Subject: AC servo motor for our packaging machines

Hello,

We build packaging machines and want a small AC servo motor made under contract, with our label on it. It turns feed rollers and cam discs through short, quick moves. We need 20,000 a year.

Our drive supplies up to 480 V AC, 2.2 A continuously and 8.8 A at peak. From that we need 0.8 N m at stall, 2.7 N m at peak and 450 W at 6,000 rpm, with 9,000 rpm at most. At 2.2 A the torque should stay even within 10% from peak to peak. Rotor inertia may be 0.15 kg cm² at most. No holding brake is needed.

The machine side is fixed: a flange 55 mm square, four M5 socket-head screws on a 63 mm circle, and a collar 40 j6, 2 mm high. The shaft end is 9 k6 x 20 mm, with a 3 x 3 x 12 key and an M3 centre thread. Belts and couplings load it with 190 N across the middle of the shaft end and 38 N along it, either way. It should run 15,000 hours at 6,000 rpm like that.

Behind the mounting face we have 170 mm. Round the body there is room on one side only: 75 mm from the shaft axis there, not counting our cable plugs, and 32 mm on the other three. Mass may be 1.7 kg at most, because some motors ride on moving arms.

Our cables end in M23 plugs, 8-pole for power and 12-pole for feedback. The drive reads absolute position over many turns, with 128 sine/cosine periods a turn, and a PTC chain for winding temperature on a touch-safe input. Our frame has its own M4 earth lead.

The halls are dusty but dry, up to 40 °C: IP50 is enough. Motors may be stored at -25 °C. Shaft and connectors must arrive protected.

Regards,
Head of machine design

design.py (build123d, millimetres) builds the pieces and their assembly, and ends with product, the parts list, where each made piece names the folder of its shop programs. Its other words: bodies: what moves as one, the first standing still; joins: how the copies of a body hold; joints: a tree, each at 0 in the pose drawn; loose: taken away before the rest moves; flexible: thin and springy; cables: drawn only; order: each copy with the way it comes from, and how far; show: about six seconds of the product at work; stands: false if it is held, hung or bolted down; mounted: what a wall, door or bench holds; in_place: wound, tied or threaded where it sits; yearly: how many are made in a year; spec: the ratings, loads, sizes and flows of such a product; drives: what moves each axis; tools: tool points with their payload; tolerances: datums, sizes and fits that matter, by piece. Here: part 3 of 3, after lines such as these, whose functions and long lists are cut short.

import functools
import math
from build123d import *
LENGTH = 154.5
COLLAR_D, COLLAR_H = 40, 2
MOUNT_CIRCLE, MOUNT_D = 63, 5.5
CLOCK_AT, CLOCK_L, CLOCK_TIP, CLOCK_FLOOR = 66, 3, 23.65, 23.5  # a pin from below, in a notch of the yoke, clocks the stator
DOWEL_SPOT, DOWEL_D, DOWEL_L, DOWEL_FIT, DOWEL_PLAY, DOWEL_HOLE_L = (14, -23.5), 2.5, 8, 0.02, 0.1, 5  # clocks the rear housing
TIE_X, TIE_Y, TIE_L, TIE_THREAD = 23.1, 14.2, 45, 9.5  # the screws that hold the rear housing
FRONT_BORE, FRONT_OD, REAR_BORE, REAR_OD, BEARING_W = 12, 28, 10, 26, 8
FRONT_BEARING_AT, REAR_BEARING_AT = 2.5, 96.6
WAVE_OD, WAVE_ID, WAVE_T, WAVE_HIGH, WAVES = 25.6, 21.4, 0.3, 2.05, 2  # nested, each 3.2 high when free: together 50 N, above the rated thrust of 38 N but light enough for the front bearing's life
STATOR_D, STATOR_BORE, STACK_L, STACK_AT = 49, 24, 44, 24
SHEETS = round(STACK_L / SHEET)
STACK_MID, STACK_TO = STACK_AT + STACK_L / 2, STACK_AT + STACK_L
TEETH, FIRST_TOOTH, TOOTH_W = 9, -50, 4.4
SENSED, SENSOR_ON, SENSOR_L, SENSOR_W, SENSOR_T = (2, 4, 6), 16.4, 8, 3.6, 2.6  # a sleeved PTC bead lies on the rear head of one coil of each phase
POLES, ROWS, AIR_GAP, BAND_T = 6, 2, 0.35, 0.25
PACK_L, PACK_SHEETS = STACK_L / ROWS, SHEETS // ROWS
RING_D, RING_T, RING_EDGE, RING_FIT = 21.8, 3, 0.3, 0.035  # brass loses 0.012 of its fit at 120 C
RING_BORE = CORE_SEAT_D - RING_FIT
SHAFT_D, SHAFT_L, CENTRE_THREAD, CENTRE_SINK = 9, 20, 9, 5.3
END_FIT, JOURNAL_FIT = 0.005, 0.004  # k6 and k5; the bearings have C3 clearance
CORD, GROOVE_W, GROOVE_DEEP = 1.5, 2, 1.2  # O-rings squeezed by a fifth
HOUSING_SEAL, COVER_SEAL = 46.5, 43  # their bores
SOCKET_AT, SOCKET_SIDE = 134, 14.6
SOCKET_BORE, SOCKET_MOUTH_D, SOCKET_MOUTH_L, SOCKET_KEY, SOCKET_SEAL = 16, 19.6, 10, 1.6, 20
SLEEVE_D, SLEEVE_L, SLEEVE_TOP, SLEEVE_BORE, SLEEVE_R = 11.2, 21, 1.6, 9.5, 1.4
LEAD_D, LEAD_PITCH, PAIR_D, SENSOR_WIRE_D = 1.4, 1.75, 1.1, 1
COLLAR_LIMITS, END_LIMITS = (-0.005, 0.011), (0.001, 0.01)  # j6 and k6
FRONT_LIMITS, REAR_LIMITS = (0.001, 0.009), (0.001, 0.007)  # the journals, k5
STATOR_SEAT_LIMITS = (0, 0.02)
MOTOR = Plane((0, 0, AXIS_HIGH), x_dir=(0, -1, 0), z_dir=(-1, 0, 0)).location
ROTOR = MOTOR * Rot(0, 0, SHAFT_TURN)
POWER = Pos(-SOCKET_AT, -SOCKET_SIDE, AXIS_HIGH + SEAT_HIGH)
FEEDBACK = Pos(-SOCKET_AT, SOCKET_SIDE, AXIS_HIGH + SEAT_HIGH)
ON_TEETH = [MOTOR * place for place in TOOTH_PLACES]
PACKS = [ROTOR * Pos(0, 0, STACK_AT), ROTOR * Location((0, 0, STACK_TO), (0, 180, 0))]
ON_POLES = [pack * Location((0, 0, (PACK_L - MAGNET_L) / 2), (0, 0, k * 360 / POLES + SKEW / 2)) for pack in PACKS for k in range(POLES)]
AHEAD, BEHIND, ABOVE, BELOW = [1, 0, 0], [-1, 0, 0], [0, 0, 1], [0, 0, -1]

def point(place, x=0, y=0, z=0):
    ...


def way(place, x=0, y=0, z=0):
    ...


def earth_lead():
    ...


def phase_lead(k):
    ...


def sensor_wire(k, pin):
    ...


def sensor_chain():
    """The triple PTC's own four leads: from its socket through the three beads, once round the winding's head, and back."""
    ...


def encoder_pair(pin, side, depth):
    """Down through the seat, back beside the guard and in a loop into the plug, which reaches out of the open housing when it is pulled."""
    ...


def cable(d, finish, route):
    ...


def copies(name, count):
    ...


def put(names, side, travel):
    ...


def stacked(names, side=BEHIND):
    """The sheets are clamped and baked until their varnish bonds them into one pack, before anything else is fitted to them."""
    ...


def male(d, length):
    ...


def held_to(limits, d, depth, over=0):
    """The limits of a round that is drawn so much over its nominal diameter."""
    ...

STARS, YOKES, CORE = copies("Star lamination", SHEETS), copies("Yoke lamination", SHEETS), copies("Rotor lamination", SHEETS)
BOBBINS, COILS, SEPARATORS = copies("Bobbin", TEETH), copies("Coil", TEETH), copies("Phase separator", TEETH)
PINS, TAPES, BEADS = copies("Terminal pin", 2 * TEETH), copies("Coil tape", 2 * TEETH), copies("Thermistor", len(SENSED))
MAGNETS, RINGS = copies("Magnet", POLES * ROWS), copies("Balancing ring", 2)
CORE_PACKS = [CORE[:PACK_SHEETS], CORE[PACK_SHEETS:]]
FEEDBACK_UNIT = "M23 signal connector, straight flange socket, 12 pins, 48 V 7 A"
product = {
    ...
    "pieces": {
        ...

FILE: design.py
        "Feedback insert": {"bought": FEEDBACK_UNIT, "material": "PA6-GF30 V0 with gilt brass contacts", "finish": "black plastic", "grams": 4},
        "Housing O-ring": {"bought": f"ORING {HOUSING_SEAL}x{CORD}", "material": "rubber FKM"},
        "Cover O-ring": {"bought": f"ORING {COVER_SEAL}x{CORD}", "material": "rubber FKM"},
        "Socket O-ring": {"bought": f"ORING {SOCKET_SEAL}x{CORD}", "material": "rubber FKM"},
        "Housing screw": {"bought": f"ISO4762 M3x{TIE_L}"},
        "Cover screw": {"bought": "ISO4762 M3x8"},
        "Encoder screw": {"bought": "ISO4762 M3x35"},
        "Support screw": {"bought": "ISO4762 M2.5x5"},
        "Earth tag screw": {"bought": "ISO4762 M3x6"},
        "Socket screw": {"bought": "hexalobular cheese head screw ISO 14580 M2.5x6, T8", "material": "bolt steel 23MnB4", "finish": "zinc steel", "grams": 0.4, "threads": male(2.5, 6)},
        "Earth screw": {"bought": "hexalobular cheese head screw ISO 14580 M4x8, T20", "material": "bolt steel 23MnB4", "finish": "zinc steel", "grams": 1.5, "threads": male(4, 8)},
        "Dowel": {"bought": f"ISO2338 {DOWEL_D}x{DOWEL_L}"},
        "Stator pin": {"bought": f"ISO2338 {DOWEL_D}x{CLOCK_L}"},
        "Earth washer": {"bought": "conical spring washer M4, DIN 6796, 4.3 x 9 x 1", "material": "spring steel", "finish": "zinc steel", "grams": 0.4},
        "Lock washer": {"bought": "spring lock washer M3, DIN 7980, square section, 3.1 x 5.6 x 1", "material": "zinc steel", "finish": "zinc steel", "grams": 0.1},
        "Shim": {"bought": "shim washer DIN 988 19 x 26 x 0.5", "material": "spring steel", "finish": "bright steel", "grams": 1},
        "Lead sleeve": {"bought": "silicone insulating sleeving, bore 9.5, wall 0.5, 4 kV", "material": "silicone", "finish": "#b5482e plastic", "grams": 0.15},
        "Sensor sleeve": {"bought": "silicone insulating sleeving, bore 5.5, wall 0.5, 4 kV", "material": "silicone", "finish": "#b5482e plastic", "grams": 0.1},
        "Port sleeve": {"bought": "silicone insulating sleeving, bore 11.5, wall 0.6, 4 kV", "material": "silicone", "finish": "#b5482e plastic", "grams": 0.15},
        "Earth tag": {"bought": "solder tag M3, tail bent up 90 deg", "material": "brass, tinned", "finish": "tinned", "grams": 0.1},
        "Warning label": {"bought": "self-adhesive film label, round, 21 mm", "material": "PET", "finish": "#e8404a plastic", "grams": 0.05},
        "Rating plate": {"bought": "self-adhesive film label, 64 x 28 mm", "material": "PET", "finish": "light grey plastic", "grams": 0.25},
        "Earth label": {"bought": "self-adhesive film label, round, 12.7 mm", "material": "PET", "finish": "white plastic", "grams": 0.02},
    },
    "bodies": {
        "stator": ["Housing-1"],
        "rotor": ["Shaft-1", *CORE, *RINGS, *MAGNETS, "Rotor band-1", "Key-1", "Core key-1", "Front bearing inner-1", "Rear bearing inner-1", "Shaft circlip-1", "Encoder shaft-1", "Encoder screw-1"],
        "shaft cap": ["Shaft cap-1"],
        "power cap": ["Socket cap-1"],
        "feedback cap": ["Socket cap-2"],
    },
    "joins": [
        *[[a, b, "glue"] for stack in (STARS, YOKES, *CORE_PACKS) for a, b in zip(stack, stack[1:])],  # the strip's bonding varnish, baked under pressure
        *[[sheet, ring, "press"] for sheet, ring in zip(STARS, YOKES)],  # the yoke is shrunk on at 170 C
        *[[sheet, "Housing-1", "press"] for sheet in YOKES],  # the housing is shrunk on at 130 C; in a hot motor pin and potting carry the torque
        *[[name, "Shaft-1", "press"] for name in (*RINGS, "Front bearing inner-1", "Rear bearing inner-1", "Key-1", "Core key-1")],
        *[[sheet, "Shaft-1", "glue"] for sheet in CORE],  # retaining compound for 180 C; the key carries the torque
        *[[name, CORE_PACKS[k // POLES][PACK_SHEETS // 2], "glue"] for k, name in enumerate(MAGNETS)],
        *[[name, pack[0], "glue"] for name, pack in zip(RINGS, CORE_PACKS)],
        *[["Rotor band-1", name, "glue"] for name in MAGNETS],
        *[[wire, former, "linked"] for wire, former in zip(COILS, BOBBINS)],
        *[[pin, BOBBINS[k // 2], "press"] for k, pin in enumerate(PINS)],
        *[[pin, name, "solder"] for k, pin in enumerate(PINS) for name in (COILS[k // 2], "Connection board-1")],
        *[[name, BOBBINS[k // 2], "glue"] for k, name in enumerate(TAPES)],
        *[[name, COILS[k], "glue"] for name, k in zip(BEADS, SENSED)],
        ["Stator socket-1", "Connection board-1", "solder"],
        ["Sensor socket-1", "Connection board-1", "glue"],
        *[["Potting-1", name, "glue"] for name in ("Housing-1", STARS[0], STARS[-1], YOKES[0], YOKES[-1], "Connection board-1", "Stator socket-1", "Sensor socket-1", "Lead guard-1", *BOBBINS, *COILS, *SEPARATORS, *BEADS)],
        ["Stator plug-1", "Stator socket-1", "snap"],
        ["Sensor plug-1", "Sensor socket-1", "snap"],
        ["Encoder plug-1", "Encoder board-1", "press"],  # its contacts' springs grip it, and the guard shuts it in
        ["Plug guard-1", "Encoder body-1", "snap"],
        *[[name, "Housing-1", "press"] for name in ("Dowel-1", "Stator pin-1")],
        *[[name, "Rear housing-1", "press"] for name in ("Lead sleeve-1", "Sensor sleeve-1", *copies("Port sleeve", 2))],
        ["Encoder screw-1", "Shaft-1", "glue"],
        *[[name, "Housing-1", "glue"] for name in copies("Housing screw", 4)],
        *[[name, "Rear housing-1", "glue"] for name in (*copies("Cover screw", 4), *copies("Socket screw", 8), *copies("Support screw", 2))],
        *[[name, "Housing-1", "glue"] for name in ("Warning label-1", "Earth label-1", "Rating plate-1")],
    ],
    "tolerances": {
        "Housing": {"features": [held_to(COLLAR_LIMITS, COLLAR_D, -COLLAR_H / 2), held_to(STATOR_SEAT_LIMITS, STATOR_D, STACK_MID)]},
        "Shaft": {"features": [
            held_to(END_LIMITS, SHAFT_D, -SHAFT_L / 2, END_FIT),
            held_to(FRONT_LIMITS, FRONT_BORE, FRONT_BEARING_AT + BEARING_W / 2, JOURNAL_FIT),
            held_to(REAR_LIMITS, REAR_BORE, REAR_BEARING_AT + BEARING_W / 2, JOURNAL_FIT),
        ]},
        "Balancing ring": {"features": [{"at": [RING_BORE / 2, 0, RING_T / 2], "size": "H6"}]},
    },
    "joints": [
        {"name": "shaft", "type": "hinge", "on": "stator", "moves": "rotor", "at": point(MOTOR), "axis": AHEAD},
        # The shipping caps stick on by their rings, and are pulled off before the motor runs.
        {"name": "shaft cap", "type": "slide", "on": "rotor", "moves": "shaft cap", "at": point(MOTOR), "axis": AHEAD, "range": [0, 35], "loose": True},
        {"name": "power cap", "type": "slide", "on": "stator", "moves": "power cap", "at": point(POWER), "axis": ABOVE, "range": [0, 30], "loose": True},
        {"name": "feedback cap", "type": "slide", "on": "stator", "moves": "feedback cap", "at": point(FEEDBACK), "axis": ABOVE, "range": [0, 30], "loose": True},
    ],
    # No gearing. With hot magnets 22 V per 1000 rpm, 0.82 N m at 2.2 A, even within 7% from peak to peak, and 2.8 N m at 8.8 A; 5.8 ohms; 6000 rpm rated, 9000 at most.
    "drives": [{"joint": "shaft", "by": [STARS[SHEETS // 4], MAGNETS[0]], "rated": 0.8, "peak": 2.7, "speed": 54000, "brake": False}],
    "tools": [{"on": "Shaft-1", "at": point(MOTOR, z=-SHAFT_L / 2), "payload_kg": 19.4}],  # the rated 190 N across the shaft end, as a weight
    # Supply, from a servo drive in a cabinet of its own, whose safe torque-off is the stop circuit:
    #   U, V, W   up to 480 V, 2.2 A, 8.8 A peak   power socket > three leads of 0.5 mm2 > keyed plug > connection board > three coils each > star point
    #   earth     power socket > lead of 0.5 mm2 > tag and screw on the rear housing; a second earth screw stands outside
    #   encoder   7 to 12 V, 60 mA                 feedback socket > four twisted pairs (supply, sine, cosine, data) > keyed plug
    #   PTC       the drive's sensing input, 2.5 V  feedback socket > two double-insulated wires > keyed plug > three beads in series, one on each phase
    "cables": [
        cable(LEAD_D, "#7ab830 plastic", earth_lead()),
        *[cable(LEAD_D, f"{colour} plastic", phase_lead(k)) for k, colour in enumerate(("black", "red", "blue"))],
        *[cable(SENSOR_WIRE_D, "white plastic", sensor_wire(k, pin)) for k, pin in enumerate((8, 11))],
        *[cable(SENSOR_WIRE_D, "blue plastic", route) for route in sensor_chain()],
        *[cable(PAIR_D, f"{colour} plastic", encoder_pair(pin, side, SOCKET_AT + back))  # each twisted pair as one strand
          for colour, pin, side, back in (("red", 7, -2.1, -1), ("brown", 6, -0.7, 2.5), ("grey", 5, 0.7, 3.5), ("green", 10, 2.1, 2))],
    ],
    "order": [
        *[{"group": f"wound bobbin {k + 1}", "steps": [
            {"put": [BOBBINS[k]]},
            put(PINS[2 * k:2 * k + 2], BEHIND, 5),
            *[{"put": [name], "in_place": "wound"} for name in (COILS[k], *TAPES[2 * k:2 * k + 2])],
        ]} for k in range(TEETH)],

        {"group": "star", "steps": [*stacked(STARS), *[put(f"@wound bobbin {k + 1}", way(place, 1), 11) for k, place in enumerate(ON_TEETH)]]},
        {"group": "board", "steps": [{"put": ["Connection board-1"]}, put("Stator socket-1", BEHIND, 5)]},
        {"group": "wound stator", "steps": [
            *stacked(YOKES),
            put("@star", BEHIND, 60),
            put(SEPARATORS, BEHIND, 60),
            put(BEADS, BEHIND, 10),
            put("@board", BEHIND, 10),
            put("Sensor socket-1", BEHIND, 5),
        ]},
        *[{"group": f"rotor pack {k + 1}", "steps": stacked(names, way(pack, z=1))} for k, (names, pack) in enumerate(zip(CORE_PACKS, PACKS))],
        {"group": "rotor", "steps": [
            {"put": ["Shaft-1"]},
            put(RINGS[0], BEHIND, 90),
            put("Core key-1", way(ROTOR, y=-1), 6),
            *[put(f"@rotor pack {k + 1}", BEHIND, 90) for k in range(ROWS)],
            *[put(name, way(place, 1), 8) for name, place in zip(MAGNETS, ON_POLES)],
            put(RINGS[1], BEHIND, 45),
            {"put": ["Rotor band-1"], "in_place": "wound"},
            put(["Rear bearing inner-1", "Rear bearing outer-1"], BEHIND, 15),
        ]},
        # Each M23 socket comes as a finished harness, whose plugs go down its port and through the bearing wall while the room is empty.
        {"group": "rear end", "steps": [
            {"put": ["Rear housing-1"]},
            put(copies("Port sleeve", 2), ABOVE, 12),
            put(copies("Socket O-ring", 2), ABOVE, 10),
            put(["Power socket-1", "Power insert-1"], ABOVE, 60),
            put(["Feedback socket-1", "Feedback insert-1"], ABOVE, 60),
            put(copies("Socket screw", 8), ABOVE, 45),
            *[put(name, AHEAD, 20) for name in ("Lead sleeve-1", "Sensor sleeve-1", "Earth tag-1", "Lock washer-1", "Earth tag screw-1", "Housing O-ring-1", "Shim-1", *reversed(copies("Wave washer", WAVES)))],
        ]},
        {"group": "cover", "steps": [{"put": ["Encoder cover-1"]}, put("Cover O-ring-1", AHEAD, 10)]},
        {"put": ["Housing-1"]},
        put("Stator pin-1", BELOW, 6),
        put("Dowel-1", BEHIND, 8),
        put("@wound stator", BEHIND, 95),
        put("Lead guard-1", BEHIND, 45),
        {"put": ["Potting-1"], "in_place": "poured"},
        put(["Front bearing inner-1", "Front bearing outer-1"], AHEAD, 15),
        put("Bore circlip-1", AHEAD, 10),
        # A guide arbor of the journal's size, over the shaft end and screwed into its centre thread, draws the rotor through the front bearing
        # up to its collar, against a sleeve on the inner ring. It keeps the magnets off the stator until the rear housing is on.
        put("@rotor", BEHIND, 135),
        # The plugs go in with the rear housing 45 mm off; half a turn of it then winds their slack round its hub.
        put(["Stator plug-1", "Sensor plug-1"], BEHIND, 30),
        put("@rear end", BEHIND, 45),
        put(copies("Housing screw", 4), BEHIND, 50),
        put("Shaft circlip-1", AHEAD, 25),
        put(["Encoder body-1", "Encoder spring-1", "Encoder shaft-1", "Encoder board-1", "Encoder gear case-1"], BEHIND, 50),
        put("Encoder screw-1", BEHIND, 55),
        put(copies("Support screw", 2), BEHIND, 45),
        put("Encoder plug-1", BEHIND, 20),
        put("Plug guard-1", BEHIND, 30),
        put("@cover", BEHIND, 10),
        put(copies("Cover screw", 4), BEHIND, 15),
        put("Earth washer-1", ABOVE, 5),
        put("Earth screw-1", ABOVE, 12),
        put("Key-1", way(ROTOR, y=-1), 6),
        put(["Warning label-1", "Earth label-1"], ABOVE, 5),
        put("Rating plate-1", way(MOTOR, -1), 10),
        put(copies("Socket cap", 2), ABOVE, 40),
        put("Shaft cap-1", AHEAD, 25),
    ],
    "show": [
        {"move": {"shaft cap": 35, "power cap": 30, "feedback cap": 30}, "seconds": 1},
        {"move": {"shaft": 90}, "seconds": 0.5},
        {"move": {"shaft": 180}, "seconds": 0.5},
        {"move": {"shaft": -180}, "seconds": 1},
        {"move": {"shaft": 1440}, "seconds": 2.5, "steady": True},
        {"move": {"shaft cap": 0, "power cap": 0, "feedback cap": 0}, "seconds": 1},
    ],
    "stands": False,
    "mounted": ["Housing-1"],
    "spec": {
        "grams": 1500,
        "volts": 480,
        "watts": 450,
        "ip": 50,
        "size": [LENGTH + SHAFT_L + SLEEVE_TOP, None, None],
        "mates": [["Housing-1", f"PCD {MOUNT_CIRCLE}"]],
        "loads": [
            {"on": "Shaft-1", "newtons": 190, "way": BELOW, "at": point(MOTOR, z=-SHAFT_L / 2)},
            {"on": "Shaft-1", "newtons": 38, "way": BEHIND, "at": point(MOTOR, z=-SHAFT_L)},
            {"joint": "shaft", "newton_metres": 2.7},
        ],
    },
}
